Hobby shops and evening classes need a small robot mouse, sold as a kit, that people can solder at a kitchen table and then play with. The owner switches it on and leads it over a smooth floor with a torch. When it runs into furniture, or under something low, it should back away by itself and then look for the light again. It should look like a mouse, whiskers and tail included, and show its builder how it works. Nobody should have to program it.

It runs on the 9 V block that most homes have, and the battery must change without tools. It is used indoors and dry. Builders have a hand soldering iron and small pliers.

| Subject | Target or limit |
|---|---|
| Volume | 10,000 kits a year |
| Cost of parts, without battery | 12 euros at most |
| Battery | IEC 6LR61: 48.5 x 26.5 x 17.5 mm, terminals 12.7 mm apart, 45 g |
| Body, without whiskers and tail | 100 x 80 x 55 mm (length, width, height) at most |
| Mass with battery | 100 g at most |
| Clearance over floor joints | 2 mm or more |
| Speed on the floor | 0.7 to 1.5 m/s |
| Follows the torch | On hard floors with friction up to 0.3, down to 7.2 V |
| Obstacles ahead | Felt before the body strikes them |
| Push needed to be felt | 0.1 N at most |
| Backs away for | 1 to 4 s, down to 7.2 V |
| Running time | 4 h on one alkaline battery |
| Head-on bump at full speed | No damage |
| Radio interference | Within household limits |

# The design

**What the brief means in numbers**

The battery is more than half of a mouse that I expect to weigh 80 g. At about 1.1 m/s it carries 0.5 x 0.08 x 1.1² = 0.048 J. If nose and wall together give 0.5 mm, the force peaks at 2 x 0.048 / 0.0005, or about 200 N. The nose axle is checked against that; the battery's seat still has to be.

**A body that is also the wiring**

1. *Five circuit boards form the body.* A moulded shell over a flat board would need its own tool and still leave wires to the eyes and feelers. The cost limit speaks against it. Instead a top board, two side boards and two cross boards are soldered edge to edge, and the fillets carry both load and current. All are 1.0 mm FR4, routed from one panel.

2. *The shape is a wedge.* The top board slopes 21.5° down to the nose, and its long edges taper 12.5° each. The side boards lean out 30°, which makes room for the battery and motors between them. Over ball, battery end and side boards the body is 90 x 69 mm. It is 49 mm high at the tail's contact ring.

3. *The battery lies lengthwise and comes out at the rear.* Its snaps sit on the battery board, whose three tabs enter slots in the top and side boards. The cradle, 24 mm behind, supports the battery with 0.25 mm of play and ties the sides together. The battery clears the floor by 3.0 mm.

**Speed without gears**

4. *Each tyre sits directly on its motor's shaft, and the motor leans.* Gears add parts and cost. With level shafts, a 10 mm tyre would put the 10 mm thick can on the floor. A 14 mm tyre would lift it 2 mm, but at 3,550 rpm its rim would run at 2.6 m/s. So each motor hangs shaft down along its side board, 65° to the floor, and the tyre rolls on its lower inner rim. The rolling radius is 4.7 mm: 3,550 / 60 x 2π x 4.7 mm gives 1.75 m/s running free. I estimate 1.1 m/s on the floor.

5. *The tyre is plain moulded rubber.* Its 1.3 mm bore is stretched over a 1.5 mm shaft and grips without a hub. Its rims are rounded 0.5 mm. Foam tape 1 mm thick holds the motor to the side board without a bracket.

**Turning toward the light**

6. *The circuit is analogue.* A processor with two motor drivers would need programming and more parts. Here two photodiodes feed an audio amplifier. The motors stand in series across the battery, and the amplifier's output holds their junction. In even light each gets 4.5 V. More light on one side slows that side's motor and speeds up the other.

7. *A ball on a fixed axle carries the nose.* A castor needs a swivel, and a free ball needs a cup. The price is that every turn skids the ball sideways. It carries about 0.15 N, 70 mm ahead of the tyres: 0.15 x 0.3 x 70 = 3.2 Nmm. The 75 ohm motors should turn the mouse with about 4.6 Nmm at 9 V and 3.4 at 7.2 V. The ball is aluminium, about 1 g; in brass it would weigh 3 g and add some 0.02 N to what must be skidded.

8. *The axle is 1.2 mm music wire.* In a bump each end takes 100 N, 1.35 mm from the ball's end face to the side board: 100 x 1.35 / 0.17 mm³ = 800 MPa, which spring-hard wire bears.

**Feeling with whiskers and tail**

9. *The feelers are the switches.* Bumper plates on bought microswitches would cost more and hide the whiskers. Instead, each side's whiskers pass through a plated hole with at least 0.8 mm of air round them. A push bends them against its wall, which is both contact and stop.

10. *The whiskers are hairpins of 0.25 mm music wire, brass plated.* Their roots are soldered on the far side of the nose, so some 10 mm of wire can bend before the hole. The front pair lead the ball by 23 mm and should close after 13 to 15 mm of tip travel, with 0.01 N.

11. *The tail is a 2 mm coil of stainless spring wire in a ring.* Fourteen open coils near its root are the hinge; above them it is close-wound and stays straight. It meets the ring at about 28°, with about 0.02 N at its tip. Only the root is tinned, so solder does not wet the hinge.

12. *A relay reverses both motors.* A touch charges a capacitor, which holds the relay in through a transistor while it drains. With 68 µF, within 10%, and 12 kilohms, the time constant is 0.82 s.

13. *A small capacitor lies across each motor*, inside the side board between its lead pads, to short brush noise before it reaches the long tracks.

**How the pieces are made**

- Boards: drilled, plated, etched and routed in one panel. Inside corners are rounded or relieved for a 1 mm router, and copper stays 0.5 mm from routed edges.
- Tyres: pressed in a many-cavity mould, parted at an end face away from the running rim.
- Foam pads: die-cut from tape.
- Nose ball: turned from bar, polished and nickel plated.
- Whiskers, ring and axle: cut and, where needed, bent on wire formers. Whiskers are brass plated, ring and axle tinned; all are baked.
- Tail: coiled in two diameters and two pitches, then tinned at the root.
- Bought: motors, switch, photodiodes, snaps, amplifier, relay and small electronic parts. Chip parts are placed by machine, so the builder solders none.

**The builder's order**

1. Solder the electronic parts and switch to the top board, snaps to the battery board and eyes to the sides. Bed the switch in epoxy.
2. Fit the battery board's tab into the top board, add the sides and solder the fillets.
3. Push the cradle up between the sides and solder it.
4. Thread the whiskers tip first from under the nose, centre them and solder their roots.
5. Hold the ball between the side boards' tips, slide in the axle and solder its ends.
6. Push the tail up from below until its wide first coil stops, solder it with rosin flux, then solder in the ring.
7. Push on the tyres, stick in pads and motors, and solder the leads.
8. Slide the battery through the cradle onto its snaps.

**Check against the brief**

- Volume: met; the processes suit 10,000 a year.
- Parts cost: not costed; to be priced against 12 euros before release. Board body, direct drive, analogue circuit and wire switches serve it.
- Battery: met; the cradle window is 27 x 18 mm, the snaps are 12.7 mm apart, and it pulls out rearward by hand.
- Body size: met, 90 x 69 x 49 mm.
- Mass: met, 80 g.
- Floor clearance: met, 2.4 mm at the side boards' lower edges.
- Speed: to be tested; estimate 1.1 m/s.
- Following the torch: to be tested. The margin at 7.2 V is thin, 3.4 against 3.2 Nmm: ball load and motor torque must be measured, and a stronger winding chosen if it vanishes. Turns are wide, about 0.8 to 1.4 m in radius.
- Obstacles ahead: missed in part. A wall is felt first, but a flat object narrower than about 70 mm, dead ahead, strikes the ball before a whisker closes. Even at a wall the nose strikes before the mouse has reversed: stopping in the last 10 mm would take 1.1² / 0.02 = 60 m/s². Edges some 12 to 49 mm above the floor miss the whiskers and strike the top board or ring before the tail closes; they need a feeler above that board. Before release the nose needs a feeler of its own, ahead of the ball. Its root, contact and stop have to be worked out, so that it closes with 0.1 N at most before the ball strikes, and outlives a bump at full speed.
- Push: missed low on the tail, otherwise to be tested; estimates are 0.01 and 0.02 N at the tips, rising toward the roots. The tail's, 86 mm above its hinge, becomes 0.1 N at 17 mm; lower down it misses and needs a softer hinge.
- Backing time: to be tested. I expect 1.6 to 3.3 s normally. A 47 µF holding capacitor would give 1.1 to 2.3 s, but 0.9 s with the weakest transistor and earliest relay together, at 7.2 V or with a capacitor 20% low, and 0.7 s with both. With 68 µF, within 10%, that corner gives 0.9 x 0.9 x 68 / 47 = 1.2 s at 7.2 V. The longest time is 2.3 x 1.1 x 68 / 47 = 3.7 s, so the mouse backs farther. Both ends must still be timed, at 7.2 V and on a fresh battery.
- Running time: to be tested. 0.8 W is 89 mA at 9 V, and 550 / 89 = 6.2 h at nominal capacity; less is usable above 7.2 V, and 4 h takes 356 mAh. The battery's discharge curve must show that, or the motors must draw less.
- Bump: to be tested. The web beside each axle slot is only 0.75 mm, and the battery board is heavily bent, by 45 / 80 x 200 = 112 N. Both stresses have to be worked out, and the boards thickened if they fail.
- Radio interference: to be tested, as is the amplifier's stability with the motor capacitors.

The model does not yet have the nose's own feeler, the one for low edges or the tail's softer hinge.

Other trade-offs: backing into a wall is not felt, because the battery's end is rearmost. The reversal adds no turn of its own, so the mouse may meet the same obstacle again. A snagged whisker can take a set and need centring by hand.

design.py (build123d, millimetres) builds the pieces and their assembly, and ends with product, the parts list, where each made piece names the folder of its shop programs. Its other words: bodies: what moves as one, the first standing still; joins: how the copies of a body hold; joints: a tree, each at 0 in the pose drawn; holds_by: the pair that keeps a setting, or hand, or load; flexible: thin and springy; stops: copies that meet at the end of a range; rolls: how it runs on the floor; cables: drawn only; order: each copy with the way it comes from, and how far; show: about six seconds of the product at work; along: threaded on before the wire is fixed; flexes: a piece that bends as the hinge; yearly: how many are made in a year; spec: the ratings, loads, sizes and flows of such a product.

FILE: design.py
"""Light-seeking robot mouse: five circuit boards soldered into a wedge, two motors, whiskers and a tail."""
from math import acos, asin, atan, atan2, cos, degrees, hypot, pi, radians, sin, sqrt, tan

from build123d import *


LEFT, RIGHT = 1, -1  # the mouse's own sides; its nose points to -y
HANDS = {"left": LEFT, "right": RIGHT}

# Body
BOARD = 1.0
SLOPE = 21.5  # of the top board, down to the nose
TAPER = 12.5  # of each of its long edges
LEAN = 30  # of the side boards, out from square
LEDGE = 0.3  # so much of a side board's edge lies under the top board
TAB, SLOT_LONG, SLOT_WIDE, SLOT_EAR, ROUTER = 5, 5.5, 1.4, 2.2, 1.0  # the battery board's tabs cross their slots aslant, with 0.1 of play; the corners are relieved
TEE_AT, TEE_LONG, CRADLE_TEE = 5.3, 2.8, 6  # solder fillets on both faces: above and below each side tab, and one at each end of the cradle

# Top board: y runs rearward from the relay's coil pins
REAR_Y, REAR_HALF, REAR_R, NOSE_Y = 50, 23, 50, -27.5
TOP_SLOT_Y = 4.5
TAIL_Y, TAIL_HOLE, TAIL_PAD = 52.3, 2.2, 5.5
TAIL_DAM = 3.2  # a ring of mask round that hole on the outer face, so that no fillet rises up the tail
RING_LEG_Y, RING_HOLE = 47, 1.3
ROOT_X, ROOT_Y, ROOT_HOLE = 2, -25, {LEFT: 0.9, RIGHT: 1.3}  # the whiskers' roots, each across the nose from its side; the right ones stand aslant
SPARES, SPARE_HOLE = [(12, 8), (10, -2)], 1.0
ROW = 7.62 / 2  # the pin rows of the amplifier (DIP-8) and of the relay (DIP-16)
AMP_Y, RESISTOR_Y, NPN_AT, TIMER_AT = 34.5, 28.5, (-15.8, 45), (16.5, 43)  # first pins

# Side boards: (along the upper edge from the rear, down from that edge)
RAKE = 13.5  # of the rear edge and the motor
REAR_EDGE, HEEL = 26, 12
BELLY = [(19, 20.6), (31, 22.3), (46, 20), (66, 12.4), (87, 3.2)]  # two arcs
SHOULDER, TIP = (80.5, 0), (87, 1.4)
SIDE_SLOT_DOWN = 11
WHISKER_HOLE_AT, WHISKER_HOLE = (76.5, 3), 3.3
AXLE_AT, AXLE_SLOT = (83.8, 2.7), (2.4, 1.4)  # a plated slot that the axle crosses aslant, with 0.3 of play along it and 0.2 across that solder fills
LEAD_PADS, LEAD_HOLE = [(5, 5.5), (16, 4.5)], 0.8
SUPPRESSOR_AT = (10.5, 5)  # the motor's capacitor, inside, between those pads
EYE_AT, EYE_TURN = (65.5, 5), 25
SEAMS = [4.5, 26, 35.5, 59, 73.5]  # the solder fillets along the upper edge; all lands stop 0.5 short of a routed edge

# Battery, IEC 6LR61 (PP3), and its snaps
CELL_LONG, CELL_WIDE, CELL_THICK, CELL_R, SNAP_PITCH = 48.5, 26.5, 17.5, 2.5, 12.7
STUD_D, STUD_NECK, STUD_HIGH, SOCKET_D, SNAP_BASE, SNAP_WALL = 5.7, 5.1, 3, 8, 0.4, 0.4
EYELET_D, EYELET_HOLE = 3, 3.2
SNAP_DOWN, BRACE_DOWN = 11, 18.5  # the snaps and the battery board's lower edge, below the top board's face; the battery is 3 off the floor
CRADLE_BACK, CRADLE_PLAY, SILL, HORN = 24, 0.25, 3.5, 3  # behind the battery board; round the battery; under it; over its upper corners

# Drive: the two motors share the supply, and in even light give 1.7 m/s at the rim running free, some 1 m/s on the floor
VOLTS, MOTOR_OHMS = 9, 75  # wound strong enough to skid the nose ball round; a stalled motor settles at 0.6 W with the steering hard over
MOTOR_D, MOTOR_FLATS, MOTOR_LONG, BOSS_D, BOSS_HIGH = 12, 10, 15, 4, 0.8  # N20 can
SHAFT_D, SHAFT_LONG, LUG_PITCH, LUG_HIGH = 1.5, 7.3, 9, 2  # ordered with the stouter of its two shafts
MOTOR_AHEAD = 8  # of the side board's rear edge
PAD, PAD_THICK, PAD_R, PAD_AHEAD, PAD_OUT = 14, 1, 1, 7.5, 0.5  # foam tape; it stands out past the motor's face
TYRE_D, TYRE_WIDE, TYRE_R, TYRE_GAP = 10, 6.3, 0.5, 1.3
TYRE_BORE = 1.3  # 13% under the shaft
BALL_D, BALL_MOUTH = 9, 1.8
BALL_BORE, AXLE_D, AXLE_LONG = 1.3, 1.2, 15.5

# Feelers
TAIL_D, TAIL_WIRE, TAIL_LONG, TAIL_TENSION = 2, 0.4, 92, 2  # wound coil to coil with so many N of initial tension, and drawn as a tube
ROOT_COILS, OPEN_COILS, OPEN_PITCH = 7, 14, 0.45  # above its soldered root a few coils are wound open: the tail hinges there and stays straight above
LEAD_OUT = 1  # of tail and ring, under the board
FOOT_D = 2.8  # the tail's first coil is wound wider and stops under the board, which sets the hinge's height
TAIL_TINNED = LEAD_OUT + BOARD  # only so much of the stainless tail takes solder; two bare closed coils lie between that and the hinge
RING_WIRE, RING_BEND = 1.0, 2
RING_R, RING_HIGH, RING_ARC, RING_PITCH = 4.4, 9, 350, 1.3
WHISKER_D, STRAND_PITCH, TIP_R, KINK_R, BOW_R = 0.25, 0.3, 0.5, 3, 200  # each loop is a hairpin of brass-plated music wire
ROOT_OUT = 0.5  # the ends of the wire, above the board
KNEE_DOWN, KNEE_R = 5, 0.8  # both strands stand in the far root's solder, and spring all the way from there
KNEE_BACK = {LEFT: 0.3, RIGHT: 2.4}  # behind the root, so that the two bundles cross without touching
WHISKER_SET = 0.25  # behind the middle of the hole, as it is pushed back
KINK_OUT, BOW, BOW_AT = 3.5, 2.4, 0.45  # from the hole to where the loops part; half a loop's width, and where it is widest
LOOPS = {"front": (70, 33, 2), "rear": (72, 12, 4)}  # length to where the strands would meet, degrees forward, degrees up

# Slide switch, lying in a notch of the rear edge; it is on with its knob toward the tail
SWITCH_WIDE, SWITCH_DEEP, SWITCH_THICK, SWITCH_TURN = 11.6, 5.4, 4, 15
SWITCH_PLAY, SWITCH_SUNK, RELIEF = 0.5, 0.2, 0.3  # across the notch; behind the rear edge; from its corners to the router's centre
KNOB, KNOB_OUT, THROW = 2, 3, 2
PIN, PIN_PITCH, PIN_LONG = 0.5, 2.5, 3

EYE_LONG, EYE_WIDE, EYE_HIGH, EYE_CHIP, EYE_SPAN = 4.5, 4, 2, 3, 7


def sind(a): return sin(radians(a))
def cosd(a): return cos(radians(a))
def tand(a): return tan(radians(a))
def point(place, x=0, y=0, z=0): return (place * Pos(x, y, z)).position
def way(place, x, y, z): return point(place, x, y, z) - place.position
def both(*places): return [(hand * x, y) for hand in (LEFT, RIGHT) for x, y in places]


def flat(hand, along, down):
    """A place on a side board, in that board's own x and y."""
    return -hand * along, -down


def raked(ahead, down):
    """(along, down) of a place that is measured from the side board's rear edge."""
    return down * sind(RAKE) + ahead * cosd(RAKE), down * cosd(RAKE) - ahead * sind(RAKE)


def side(hand):
    """A side board under the top board's face: the top board rests on its edge."""
    return Pos(hand * REAR_HALF, REAR_Y, -BOARD) * Rot(Z=hand * (90 - TAPER)) * Rot(X=90 - LEAN) * Pos(0, 0, -LEDGE)


def on_side(hand, at, z=BOARD / 2):
    return point(side(hand), *flat(hand, *at), z)


NOSE_HALF = REAR_HALF - (REAR_Y - NOSE_Y) * tand(TAPER)
REAR_CENTRE = REAR_Y - sqrt(REAR_R**2 - REAR_HALF**2)
NOTCH = Pos(0, REAR_CENTRE) * Rot(Z=-SWITCH_TURN) * Pos(0, REAR_R - SWITCH_DEEP - SWITCH_SUNK)
NOSE = Pos(0, on_side(LEFT, AXLE_AT).Y, on_side(LEFT, AXLE_AT).Z)
AXLE_TURN = degrees(atan2(cosd(TAPER) * sind(LEAN), sind(TAPER)))  # of its slot, in a side board
BODY = Pos(0, 0, BALL_D / 2 - (Rot(X=SLOPE) * NOSE).position.Z) * Rot(X=SLOPE)

# The battery board and the cradle stand square to the sides' upper edges; their z points to the nose
BRACE_TILT = degrees(atan(tand(LEAN) * sind(TAPER)))
BRACE = Pos(0, TOP_SLOT_Y, -BOARD / 2) * Rot(X=90 - BRACE_TILT) * Pos(0, BOARD / 2, -BOARD / 2)
SLOT_ALONG = (point(BRACE, z=BOARD / 2) - on_side(LEFT, (0, 0))).dot(way(BRACE, 0, 0, 1)) / way(side(LEFT), -1, 0, 0).dot(way(BRACE, 0, 0, 1))


def drive(hand, down):
    """On a motor's axis, so far below the side board's upper corner; z points down the shaft."""
    return BODY * side(hand) * Pos(*flat(hand, *raked(MOTOR_AHEAD, down)), -PAD_THICK - MOTOR_FLATS / 2) * Rot(Z=-hand * RAKE) * Rot(X=90)


# The motors sit so far down that the tyres' rims are on the floor
SHAFT_TILT = degrees(acos(-way(drive(LEFT, 0), 0, 0, 1).Z))
RIM_DOWN = (drive(LEFT, 0).position.Z - (TYRE_D / 2 - TYRE_R) * sind(SHAFT_TILT) - TYRE_R) / cosd(SHAFT_TILT)
MOTOR_DOWN = RIM_DOWN + TYRE_R - TYRE_WIDE - TYRE_GAP


def tab_slot():
    with BuildSketch() as slot:
        Rectangle(SLOT_LONG - ROUTER, SLOT_WIDE)
        with GridLocations(SLOT_LONG - ROUTER, 0, 2, 1):
            SlotOverall(SLOT_EAR, ROUTER, rotation=90)
    return slot.sketch


def make_top_board():
    slot = tab_slot()
    roots = [([(-hand * ROOT_X, ROOT_Y)], d) for hand, d in ROOT_HOLE.items()]
    with BuildPart() as board:
        with BuildSketch():
            with BuildLine():
                Polyline((-REAR_HALF, REAR_Y), (-NOSE_HALF, NOSE_Y), (NOSE_HALF, NOSE_Y), (REAR_HALF, REAR_Y))
                RadiusArc((-REAR_HALF, REAR_Y), (REAR_HALF, REAR_Y), REAR_R)
            make_face()
            with Locations(NOTCH):
                Rectangle(SWITCH_WIDE + SWITCH_PLAY, 2 * SWITCH_DEEP, align=(Align.CENTER, Align.MIN), mode=Mode.SUBTRACT)
                with GridLocations(SWITCH_WIDE + SWITCH_PLAY - 2 * RELIEF, 0, 2, 1), Locations((0, RELIEF)):
                    Circle(ROUTER / 2, mode=Mode.SUBTRACT)
            with Locations((0, TOP_SLOT_Y)):
                add(slot, mode=Mode.SUBTRACT)
        extrude(amount=BOARD)
        for places, d in ([(0, TAIL_Y)], TAIL_HOLE), ([(0, RING_LEG_Y)], RING_HOLE), *roots, (both(*SPARES), SPARE_HOLE):
            with Locations(places):
                Hole(d / 2)
    return board.part


def make_side_board(hand):
    slot = tab_slot()
    at = lambda *places: [flat(hand, *p) for p in places]
    with BuildPart() as board:
        with BuildSketch() as outline:
            with BuildLine():
                Polyline(at(BELLY[-1], TIP, SHOULDER, (0, 0), raked(0, REAR_EDGE), raked(HEEL, REAR_EDGE), BELLY[0]))
                ThreePointArc(at(*BELLY[:3]))
                ThreePointArc(at(*BELLY[2:]))
            make_face()
            fillet(outline.vertices().sort_by_distance(flat(hand, *BELLY[0]))[0], ROUTER / 2)
            with Locations(at((SLOT_ALONG, SIDE_SLOT_DOWN))):
                add(slot, rotation=90, mode=Mode.SUBTRACT)
            with Locations(at(AXLE_AT)):
                SlotOverall(*AXLE_SLOT, rotation=-hand * AXLE_TURN, mode=Mode.SUBTRACT)
        extrude(amount=BOARD, dir=(0, 0, 1))
        for places, d in ([WHISKER_HOLE_AT], WHISKER_HOLE), (LEAD_PADS, LEAD_HOLE):
            with Locations(at(*places)):
                Hole(d / 2)
    return board.part


def make_left_side_board(): return make_side_board(LEFT)
def make_right_side_board(): return make_side_board(RIGHT)


# The battery board's shoulders, in its own x and y: they bear on the top and side boards
BRACE_TOP = BOARD + BOARD / 2 * tand(BRACE_TILT)
BRACE_FLARE = degrees(asin(way(side(LEFT), 0, -1, 0).X))
SEAT = point(BRACE.inverse(), *on_side(LEFT, (SLOT_ALONG, SIDE_SLOT_DOWN), 0))
SKEW = degrees(acos(way(side(LEFT), -1, 0, 0).dot(way(BRACE, 0, 0, 1))))
SEAT_BACK = (BOARD - SEAT.Z) * tand(SKEW)
CRADLE_ALONG = SLOT_ALONG - CRADLE_BACK / cosd(SKEW)


def brace_edge(hand, back=0):
    """The middle of a side tab's root, or the like place on a board so far behind; y points out to the side board."""
    return Pos(hand * SEAT.X, SEAT.Y) * Rot(Z=-hand * (90 - BRACE_FLARE)) * Pos(0, back * tand(SKEW) - SEAT_BACK)


def shoulder(down, back=0):
    """Where a cross board meets the left side board, so far below the top slot."""
    seat = brace_edge(LEFT, back).position
    return seat.X + (down + seat.Y) * tand(BRACE_FLARE), -down


def mirrored(*corners): return [*corners, *[(-x, y) for x, y in reversed(corners)]]


def make_battery_board():
    with BuildPart() as board:  # all but its three tabs
        with BuildSketch() as outline:
            Polygon(*mirrored(shoulder(BRACE_DOWN), shoulder(BRACE_TOP)), align=None)
            fillet(outline.vertices(), ROUTER)
            with Locations(Pos(0, -BRACE_TOP), brace_edge(LEFT), brace_edge(RIGHT)):
                Rectangle(TAB, 2 * BOARD)
                with GridLocations(TAB + ROUTER, 0, 2, 1):
                    Circle(ROUTER / 2, mode=Mode.SUBTRACT)
        extrude(amount=BOARD)
        with Locations((0, -SNAP_DOWN)), GridLocations(SNAP_PITCH, 0, 2, 1):
            Hole(EYELET_HOLE / 2)
    return board.part


def make_cradle():
    """A cross board that the battery slides through: it carries the battery at its middle, and ties the sides beside the motors."""
    wide, high = CELL_WIDE + 2 * CRADLE_PLAY, CELL_THICK + 2 * CRADLE_PLAY
    top = BRACE_TOP - CRADLE_BACK * tand(BRACE_TILT)
    with BuildPart() as board:
        with BuildSketch() as outline:
            Polygon(*mirrored((wide / 2, -SNAP_DOWN - high / 2 - SILL), shoulder(BRACE_DOWN, CRADLE_BACK), shoulder(top, CRADLE_BACK)), align=None)
            with Locations((0, -SNAP_DOWN)):
                Rectangle(wide, high, mode=Mode.SUBTRACT)
                Rectangle(wide - 2 * HORN, high, align=(Align.CENTER, Align.MIN), mode=Mode.SUBTRACT)
            fillet(outline.vertices(), ROUTER)
        extrude(amount=BOARD)
    return board.part


def stud():
    """The smaller terminal of IEC 6LR61."""
    with BuildPart() as terminal:
        with BuildSketch(Plane.XZ):
            Polygon((0, 0), (SOCKET_D / 2, 0), (SOCKET_D / 2, SNAP_BASE), (STUD_NECK / 2, SNAP_BASE), (STUD_NECK / 2, 1.2),
                    (STUD_D / 2, 1.7), (STUD_D / 2, 2.3), (STUD_NECK / 2, STUD_HIGH), (0, STUD_HIGH), align=None)
        revolve()
    return terminal.part


def socket():
    """The larger terminal of IEC 6LR61: a crown of six spring fingers."""
    high = STUD_HIGH - 0.2
    with BuildPart() as terminal:
        Cylinder(SOCKET_D / 2, SNAP_BASE, align=(Align.CENTER, Align.CENTER, Align.MIN))
        Cylinder(STUD_D / 2 + SNAP_WALL, high, align=(Align.CENTER, Align.CENTER, Align.MIN))
        with Locations(Pos(0, 0, SNAP_BASE + STUD_HIGH) * Rot(X=180)):
            add(stud(), mode=Mode.SUBTRACT)
        with Locations((0, 0, SNAP_BASE)), PolarLocations(0, 3):
            Box(SOCKET_D, SNAP_WALL, high, align=(Align.CENTER, Align.CENTER, Align.MIN), mode=Mode.SUBTRACT)
    return terminal.part


def make_snap(terminal):
    with BuildPart() as snap:
        add(terminal)
        Cylinder(EYELET_D / 2, BOARD + 0.3, align=(Align.CENTER, Align.CENTER, Align.MAX))
    return snap.part


def make_battery():
    plus, minus = stud(), socket()
    with BuildPart() as battery:
        with BuildSketch():
            RectangleRounded(CELL_WIDE, CELL_THICK, CELL_R)
        extrude(amount=STUD_HIGH - CELL_LONG)
        fillet(battery.edges().filter_by(Plane.XY), 1)
        with Locations((SNAP_PITCH / 2, 0)):
            add(plus)
        with Locations((-SNAP_PITCH / 2, 0)):
            add(minus)
    return battery.part


def make_motor():
    with BuildPart() as motor:
        with BuildSketch():
            Circle(MOTOR_D / 2)
            Rectangle(MOTOR_D, MOTOR_FLATS, mode=Mode.INTERSECT)
        extrude(amount=-MOTOR_LONG)
        Cylinder(BOSS_D / 2, 2 * BOSS_HIGH)
        with Locations((0, 0, -MOTOR_LONG)):
            Cylinder(BOSS_D / 2, 2 * BOSS_HIGH)
            with GridLocations(LUG_PITCH, 0, 2, 1):
                Box(0.3, 1.5, 2 * LUG_HIGH)
        with Locations((0, 0, BOSS_HIGH)):
            Hole(SHAFT_D / 2 + 0.02, MOTOR_LONG)
    return motor.part


def make_motor_shaft():
    with BuildPart() as shaft:
        with BuildSketch(Plane.XY.offset(BOSS_HIGH - MOTOR_LONG)):
            Circle(SHAFT_D / 2)
        extrude(amount=MOTOR_LONG - BOSS_HIGH + SHAFT_LONG)
    return shaft.part


def make_motor_pad():
    with BuildPart() as pad:
        with BuildSketch():
            RectangleRounded(PAD, PAD, PAD_R)
        extrude(amount=PAD_THICK)
    return pad.part


def make_tyre():
    with BuildPart() as tyre:
        with BuildSketch():
            Circle(TYRE_D / 2)
        extrude(amount=TYRE_WIDE)
        fillet(tyre.edges().filter_by(GeomType.CIRCLE), TYRE_R)
        Hole(TYRE_BORE / 2)
    return tyre.part


BALL_END = sqrt(BALL_D**2 - BALL_MOUTH**2) / 2


def make_nose_ball():
    with BuildPart() as ball:
        Sphere(BALL_D / 2)
        Box(BALL_D, BALL_D, 2 * BALL_END, mode=Mode.INTERSECT)
        Hole(BALL_BORE / 2)
    return ball.part


def make_nose_axle():
    with BuildPart() as axle:
        Cylinder(AXLE_D / 2, AXLE_LONG)
    return axle.part


def bent_wire(path, d):
    with BuildPart() as wire:
        with BuildSketch(Plane(path @ 0, z_dir=path % 0)):
            Circle(d / 2)
        sweep(path=path)
    return wire.part


RING_LEG = TAIL_Y - RING_LEG_Y
RING_RISE = degrees(atan(RING_PITCH / (2 * pi * RING_R)))
RING_REACH = sqrt(RING_LEG**2 - RING_R**2) / cosd(RING_RISE)
RING_START = -90 - degrees(acos(RING_R / RING_LEG))


def make_tail_ring():
    """Up the leg, along a tangent and once round the tail, which stands on the origin."""
    turn = Pos(0, 0, RING_HIGH - RING_PITCH / 2) * Rot(Z=RING_START) * Helix(RING_PITCH, RING_PITCH * RING_ARC / 360, RING_R, lefthand=True)
    with BuildLine() as path:
        knee = turn @ 0 - turn % 0 * RING_REACH
        FilletPolyline((knee.X, knee.Y, -BOARD - LEAD_OUT), knee, turn @ 0, radius=RING_BEND)
        add(turn)
    return bent_wire(path.wire(), RING_WIRE)


def make_tail():
    with BuildPart() as tail:
        with BuildSketch(Plane.XZ):
            with Locations((FOOT_D / 2, 0)):
                Rectangle(TAIL_WIRE, LEAD_OUT, align=(Align.MAX, Align.MIN))
            with Locations((TAIL_D / 2, TAIL_LONG)):
                Rectangle(TAIL_WIRE, TAIL_LONG - LEAD_OUT + TAIL_WIRE, align=Align.MAX)
        revolve()
    return tail.part


def whisker_hole(hand):
    """Where a whisker passes through its side board, from its root."""
    return on_side(hand, WHISKER_HOLE_AT) - Vector(-hand * ROOT_X, ROOT_Y - WHISKER_SET, -BOARD / 2)


def whisker_knee(hand): return Vector(0, KNEE_BACK[hand], BOARD / 2 - KNEE_DOWN)


def loop_frame(hand, loop):
    _, forward, up = LOOPS[loop]
    return Rot(X=-SLOPE) * Rot(Z=-hand * forward) * Rot(Y=-hand * up)


def whisker_path(hand, loop):
    """From the root down to the knee, across the nose and through the side board, out to the tip, and back beside itself.
    The front loop lies inside the rear one's knee. The origin is the middle of the root hole."""
    hole, knee = whisker_hole(hand), whisker_knee(hand)
    up, out = -knee.normalized(), (hole - knee).normalized()
    nest = STRAND_PITCH / 2 * (1 if loop == "front" else -1)
    shift = (up + out) * nest / up.cross(out).length
    end, kink = up * (BOARD / 2 + ROOT_OUT) + (shift - up * shift.dot(up)), hole + out * KINK_OUT + shift
    along, across = way(loop_frame(hand, loop), hand * LOOPS[loop][0], 0, 0), way(loop_frame(hand, loop), 0, BOW, 0)
    aside = up.cross(out).normalized() * hand * STRAND_PITCH / 2
    strands = [[end + aside * s, knee + shift + aside * s, kink + aside * s, kink + along * BOW_AT + across * s] for s in (1, -1)]
    radii = [KNEE_R - nest, KINK_R, BOW_R]
    with BuildLine() as path:
        FilletPolyline(*strands[0], kink + along, *strands[1][::-1], radius=[*radii, TIP_R, *radii[::-1]])
    return path.wire()


def make_left_front_whisker(): return bent_wire(whisker_path(LEFT, "front"), WHISKER_D)
def make_left_rear_whisker(): return bent_wire(whisker_path(LEFT, "rear"), WHISKER_D)
def make_right_front_whisker(): return bent_wire(whisker_path(RIGHT, "front"), WHISKER_D)
def make_right_rear_whisker(): return bent_wire(whisker_path(RIGHT, "rear"), WHISKER_D)


def make_switch():
    with BuildPart() as switch:
        Box(SWITCH_WIDE, SWITCH_DEEP, SWITCH_THICK, align=(Align.CENTER, Align.MIN, Align.CENTER))
        with Locations((0, SWITCH_DEEP)):
            Box(KNOB + THROW, 2 * KNOB, KNOB + 0.1, mode=Mode.SUBTRACT)
        with GridLocations(PIN_PITCH, 0, 3, 1):
            Box(PIN, PIN_LONG, PIN, align=(Align.CENTER, Align.MAX, Align.CENTER))
    return switch.part


def make_switch_slider():
    with BuildPart() as slider:
        with BuildSketch(Plane.XZ.offset(KNOB)):
            Rectangle(KNOB, KNOB)
        extrude(amount=-KNOB - KNOB_OUT)
    return slider.part

def make_eye():
    with BuildPart() as eye:
        Box(EYE_WIDE, EYE_LONG, EYE_HIGH, align=(Align.CENTER, Align.CENTER, Align.MIN))
        Box(0.9, EYE_SPAN, 0.3, align=(Align.CENTER, Align.CENTER, Align.MIN))
        with Locations((0, 0, EYE_HIGH)):
            Box(EYE_CHIP, EYE_CHIP, 0.2, mode=Mode.SUBTRACT)
    return eye.part


def eye_place(hand): return Pos(*flat(hand, *EYE_AT), BOARD) * Rot(Z=hand * EYE_TURN)
def pad_place(hand): return Pos(*flat(hand, *raked(PAD_AHEAD, MOTOR_DOWN + PAD_OUT - PAD / 2)), -PAD_THICK) * Rot(Z=-hand * RAKE)


SWITCH = BODY * NOTCH * Pos(0, 0, -BOARD - PIN / 2)

SNAPS = BODY * BRACE * Pos(0, -SNAP_DOWN)
TAIL = BODY * Pos(0, TAIL_Y)
MOTORS = {hand: drive(hand, MOTOR_DOWN) for hand in (LEFT, RIGHT)}
ROOTS = {hand: BODY * Pos(-hand * ROOT_X, ROOT_Y, -BOARD / 2) for hand in (LEFT, RIGHT)}

if __name__ == "__main__":
    motor, shaft, pad, tyre, eye = make_motor(), make_motor_shaft(), make_motor_pad(), make_tyre(), make_eye()
    assembly = Compound(children=[
        BODY * Pos(0, 0, -BOARD) * make_top_board(),  # Top board-1
        BODY * side(LEFT) * make_left_side_board(),  # Left side board-1
        BODY * side(RIGHT) * make_right_side_board(),  # Right side board-1
        BODY * BRACE * make_battery_board(),  # Battery board-1
        BODY * BRACE * Pos(0, 0, -CRADLE_BACK) * make_cradle(),  # Cradle-1
        SNAPS * Pos(SNAP_PITCH / 2, 0) * Rot(X=180) * make_snap(socket()),  # Plus snap-1
        SNAPS * Pos(-SNAP_PITCH / 2, 0) * Rot(X=180) * make_snap(stud()),  # Minus snap-1
        SNAPS * Pos(0, 0, -SNAP_BASE - STUD_HIGH) * make_battery(),  # Battery-1
        *[BODY * side(hand) * pad_place(hand) * pad for hand in (LEFT, RIGHT)],  # Motor pad
        *[place * motor for place in MOTORS.values()],  # Motor
        *[place * shaft for place in MOTORS.values()],  # Motor shaft
        *[place * Pos(0, 0, TYRE_GAP) * tyre for place in MOTORS.values()],  # Tyre
        *[BODY * side(hand) * eye_place(hand) * eye for hand in (LEFT, RIGHT)],  # Eye
        BODY * NOSE * Rot(Y=90) * make_nose_ball(),  # Nose ball-1
        BODY * NOSE * Rot(Y=90) * make_nose_axle(),  # Nose axle-1
        ROOTS[LEFT] * make_left_front_whisker(),  # Left front whisker-1
        ROOTS[LEFT] * make_left_rear_whisker(),  # Left rear whisker-1
        ROOTS[RIGHT] * make_right_front_whisker(),  # Right front whisker-1
        ROOTS[RIGHT] * make_right_rear_whisker(),  # Right rear whisker-1
        TAIL * Pos(0, 0, -BOARD - LEAD_OUT) * make_tail(),  # Tail-1
        TAIL * make_tail_ring(),  # Tail ring-1
        SWITCH * make_switch(),  # Switch-1
        SWITCH * Pos(THROW / 2, SWITCH_DEEP) * make_switch_slider(),  # Switch slider-1
    ])

MOTOR = f"DC motor, flat can 12 x 10 x 15 (N20), 9 V, 0.6 W input, {MOTOR_OHMS} ohm, 8100 rpm, shaft option 1.5"
SLIDE_SWITCH = "slide switch SPDT 30 V 0.2 A, 11.6 x 4 x 5.4"
TAIL_HINGE = ROOT_COILS * TAIL_WIRE + OPEN_COILS * OPEN_PITCH / 2 - BOARD - LEAD_OUT  # the middle of its open coils, above the board
RING_ABOVE = RING_HIGH - TAIL_HINGE
TAIL_SWING = degrees(atan2(RING_R, RING_ABOVE) - asin((TAIL_D + RING_WIRE) / 2 / hypot(RING_R, RING_ABOVE)))  # 0.02 N at its tip
WHISKERS = {f"{name} {loop} whisker": (name, hand, loop) for name, hand in HANDS.items() for loop in LOOPS}
WHISKER_SWING = {LEFT: (-9, 5.2), RIGHT: (-7.5, 6.2)}  # until it meets the wall of its hole; a front loop's tip goes back 13 to 15 mm for that, with 0.01 N
THREAD_TILT = 30  # a whisker goes in from under the nose, tip first and tilted up so far; its loop pinches through the hole, and its root swings up into the top board


def motor_lead(hand, k):
    """From a lug on the motor's end cap to its round pad on the side board; red is plus when it runs forward.
    The left motor turns the other way, so its marked lug takes the black lead."""
    lug = point(MOTORS[hand], hand * (0.5 - k) * LUG_PITCH, 0, -MOTOR_LONG - LUG_HIGH)
    return {"d": 0.8, "finish": "red plastic" if (k == 0) == (hand == LEFT) else "black plastic", "through": [
        ["body", lug, way(MOTORS[hand], 0, 0, -1)],
        ["body", point(BODY * side(hand), *flat(hand, *LEAD_PADS[k])), way(BODY * side(hand), 0, 0, 1)]]}


def thread_whisker(whisker, hand, loop):
    tip = way(BODY * Rot(Y=-hand * THREAD_TILT) * loop_frame(hand, loop), hand, 0, 0)
    return {"put": [f"{whisker.capitalize()}-1"], "turn": {"at": point(ROOTS[hand], *whisker_hole(hand)), "axis": way(BODY, 0, -hand, 0), "angle": THREAD_TILT},
            "from": -tip, "travel": LOOPS[loop][0]}


product = {
    "name": "Light-seeking robot mouse",
    "yearly": 10000,
    "pieces": {
        # the boards' finish is red solder mask
        "Top board": {"folder": "top_board", "material": "FR4", "finish": "#a80c14 plastic"},
        "Left side board": {"folder": "left_side_board", "material": "FR4", "finish": "#a80c14 plastic"},
        "Right side board": {"folder": "right_side_board", "material": "FR4", "finish": "#a80c14 plastic"},
        "Battery board": {"folder": "battery_board", "material": "FR4", "finish": "#a80c14 plastic"},
        "Cradle": {"folder": "cradle", "material": "FR4", "finish": "#a80c14 plastic"},
        "Motor pad": {"folder": "motor_pad", "material": "foam", "finish": "#e8dcc0 plastic"},
        "Tyre": {"folder": "tyre", "material": "rubber NR", "finish": "black rubber"},
        "Nose ball": {"folder": "nose_ball", "material": "aluminium 6061-T6", "finish": "nickel"},  # light under its plating, as it has to skid in turns
        "Nose axle": {"folder": "nose_axle", "material": "spring steel", "finish": "tin"},
        **{whisker.capitalize(): {"folder": whisker.replace(" ", "_"), "material": "spring steel", "finish": "brass", "flexible": True} for whisker in WHISKERS},
        "Tail": {"folder": "tail", "material": "stainless spring steel 301", "finish": "stainless steel", "flexible": True},
        "Tail ring": {"folder": "tail_ring", "material": "spring steel", "finish": "tin"},
        "Plus snap": {"bought": "9 V battery snap socket, board mount", "material": "brass C260", "finish": "nickel", "grams": 0.5},
        "Minus snap": {"bought": "9 V battery snap stud, board mount", "material": "brass C260", "finish": "nickel", "grams": 0.5},
        "Battery": {"bought": "alkaline battery 9 V 6LR61 (PP3) 550 mAh", "finish": "dark grey paint", "grams": 45},
        "Motor": {"bought": MOTOR, "finish": "zinc steel", "grams": 5},
        "Motor shaft": {"bought": MOTOR, "finish": "steel", "grams": 0.3},
        "Eye": {"bought": "photodiode BPW34", "finish": "#4a6c90 plastic", "grams": 0.1},  # a clear case over a blue chip
        "Switch": {"bought": SLIDE_SWITCH, "finish": "black plastic", "grams": 0.5},
        "Switch slider": {"bought": SLIDE_SWITCH, "finish": "black plastic", "grams": 0.05},
    },
    "bodies": {
        "body": ["Top board-1"],
        **{f"{name} wheel": [f"Motor shaft-{n}", f"Tyre-{n}"] for n, name in enumerate(HANDS, 1)},
        **{whisker: [f"{whisker.capitalize()}-1"] for whisker in WHISKERS},
        "ball": ["Nose ball-1"], "tail": ["Tail-1"], "slider": ["Switch slider-1"],
    },
    "joins": [
        # soft solder: fillets between facing pads, and wires in plated holes
        *[[f"{name.title()} side board-1", other, "solder"] for name in HANDS for other in ("Top board-1", "Battery board-1", "Cradle-1", "Nose axle-1")],
        *[["Top board-1", other, "solder"] for other in ("Battery board-1", "Switch-1", "Tail-1", "Tail ring-1")],
        *[["Top board-1", f"{whisker.capitalize()}-1", "solder"] for whisker in WHISKERS],
        *[[f"{pole} snap-1", "Battery board-1", "solder"] for pole in ("Plus", "Minus")],
        ["Top board-1", "Switch-1", "glue"],  # a bead of epoxy round the notch, inside, takes a finger's push off the pins
        *[["Battery-1", f"{pole} snap-1", "snap"] for pole in ("Plus", "Minus")],
        *[join for n, name in enumerate(HANDS, 1) for join in (
            [f"Eye-{n}", f"{name.title()} side board-1", "solder"],
            [f"Motor pad-{n}", f"{name.title()} side board-1", "glue"],  # the tape's own adhesive on both faces
            [f"Motor-{n}", f"Motor pad-{n}", "glue"],
            [f"Tyre-{n}", f"Motor shaft-{n}", "press"])],
    ],
    "joints": [
        *[{"name": f"{name} wheel", "type": "hinge", "on": "body", "moves": f"{name} wheel", "at": point(MOTORS[hand], z=TYRE_GAP + TYRE_WIDE - TYRE_R), "axis": way(MOTORS[hand], 0, 0, hand)}
          for name, hand in HANDS.items()],
        {"name": "ball", "type": "hinge", "on": "body", "moves": "ball", "at": (BODY * NOSE).position, "axis": [1, 0, 0]},
        {"name": "switch", "type": "slide", "on": "body", "moves": "slider", "at": SWITCH.position, "axis": way(SWITCH, -1, 0, 0), "range": [0, THROW],
         "holds_by": ["Switch-1", "Switch slider-1"]},
        # tail and whiskers bend any way; past their contact, which is the stop here, the free length bends on
        {"name": "tail", "type": "hinge", "on": "body", "moves": "tail", "at": point(TAIL, z=TAIL_HINGE), "axis": way(TAIL, 0, 1, 0), "range": [-TAIL_SWING, TAIL_SWING], "flexes": "Tail-1"},
        *[{"name": whisker, "type": "hinge", "on": "body", "moves": whisker, "at": ROOTS[hand].position, "axis": way(BODY, *whisker_knee(hand).normalized() * -hand),
           "range": WHISKER_SWING[hand], "flexes": f"{whisker.capitalize()}-1"} for whisker, (_, hand, _) in WHISKERS.items()],
    ],
    "stops": [
        *[{"joint": "tail", "at": end * TAIL_SWING, "between": ["Tail-1", "Tail ring-1"]} for end in (-1, 1)],
        *[{"joint": whisker, "at": end, "between": [f"{whisker.capitalize()}-1", f"{name.title()} side board-1"]}
          for whisker, (name, hand, _) in WHISKERS.items() for end in WHISKER_SWING[hand]],
    ],
    # each tyre runs on its rim, and the ball skids in turns
    "rolls": {"along": [0, -1, 0], "wheels": [["left wheel", "Tyre-1"], ["right wheel", "Tyre-2"], ["ball", "Nose ball-1"]]},
    "cables": [motor_lead(hand, k) for hand in HANDS.values() for k in (0, 1)],
    "order": [
        {"put": ["Top board-1"]},
        {"put": ["Switch-1", "Switch slider-1"], "from": way(SWITCH, 0, 1, 0), "travel": 15},
        {"group": "brace", "steps": [
            {"put": ["Battery board-1"]},
            {"put": ["Plus snap-1", "Minus snap-1"], "from": way(SNAPS, 0, 0, -1), "travel": 10}]},
        {"put": ["@brace"], "from": way(SNAPS, 0, -1, 0), "travel": 15},
        *[step for n, (name, hand) in enumerate(HANDS.items(), 1) for step in (
            {"group": name, "steps": [
                {"put": [f"{name.title()} side board-1"]},
                {"put": [f"Eye-{n}"], "from": way(BODY * side(hand), 0, 0, 1), "travel": 10}]},
            {"put": [f"@{name}"], "from": way(BODY * BRACE * brace_edge(hand), 0, 1, 0), "travel": 20})],
        {"put": ["Cradle-1"], "from": way(SNAPS, 0, -1, 0), "travel": 25},
        *[thread_whisker(whisker, hand, loop) for whisker, (_, hand, loop) in WHISKERS.items()],
        {"put": ["Nose ball-1"], "from": [0, -1, 0], "travel": 20},
        {"put": ["Nose axle-1"], "from": [1, 0, 0], "travel": 25},
        {"put": ["Tail-1"], "from": way(TAIL, 0, 0, -1), "travel": TAIL_LONG},
        {"put": ["Tail ring-1"], "from": way(TAIL, 0, 0, 1), "travel": TAIL_LONG},
        *[step for n, (name, hand) in enumerate(HANDS.items(), 1) for step in (
            {"put": [f"Motor pad-{n}"], "from": way(BODY * side(hand), 0, 0, -1), "travel": 15},
            {"group": f"{name} drive", "steps": [
                {"put": [f"Motor-{n}", f"Motor shaft-{n}"]},
                {"put": [f"Tyre-{n}"], "from": way(MOTORS[hand], 0, 0, 1), "travel": 10}]},
            {"put": [f"@{name} drive"], "path": [way(BODY * side(hand), 0, 0, -3), [0, 30, 0]]})],
        {"put": ["Battery-1"], "from": way(SNAPS, 0, 0, -1), "travel": 60},
    ],
    "show": [
        {"move": {"switch": THROW}, "seconds": 0.5},
        {"move": {"roll": 120}, "seconds": 1.3},
        {"move": {f"{name} front whisker": WHISKER_SWING[hand][1] for name, hand in HANDS.items()}, "seconds": 0.4},
        {"move": {"roll": 0, "left front whisker": 0, "right front whisker": 0}, "seconds": 1.3},
        {"move": {"roll": 100}, "seconds": 1.1},
        {"move": {"tail": TAIL_SWING}, "seconds": 0.4},
        {"move": {"roll": 0, "tail": 0}, "seconds": 1.3},
    ],
    "spec": {"volts": VOLTS, "watts": 0.8, "run_hours": 4, "grams": 80},
}
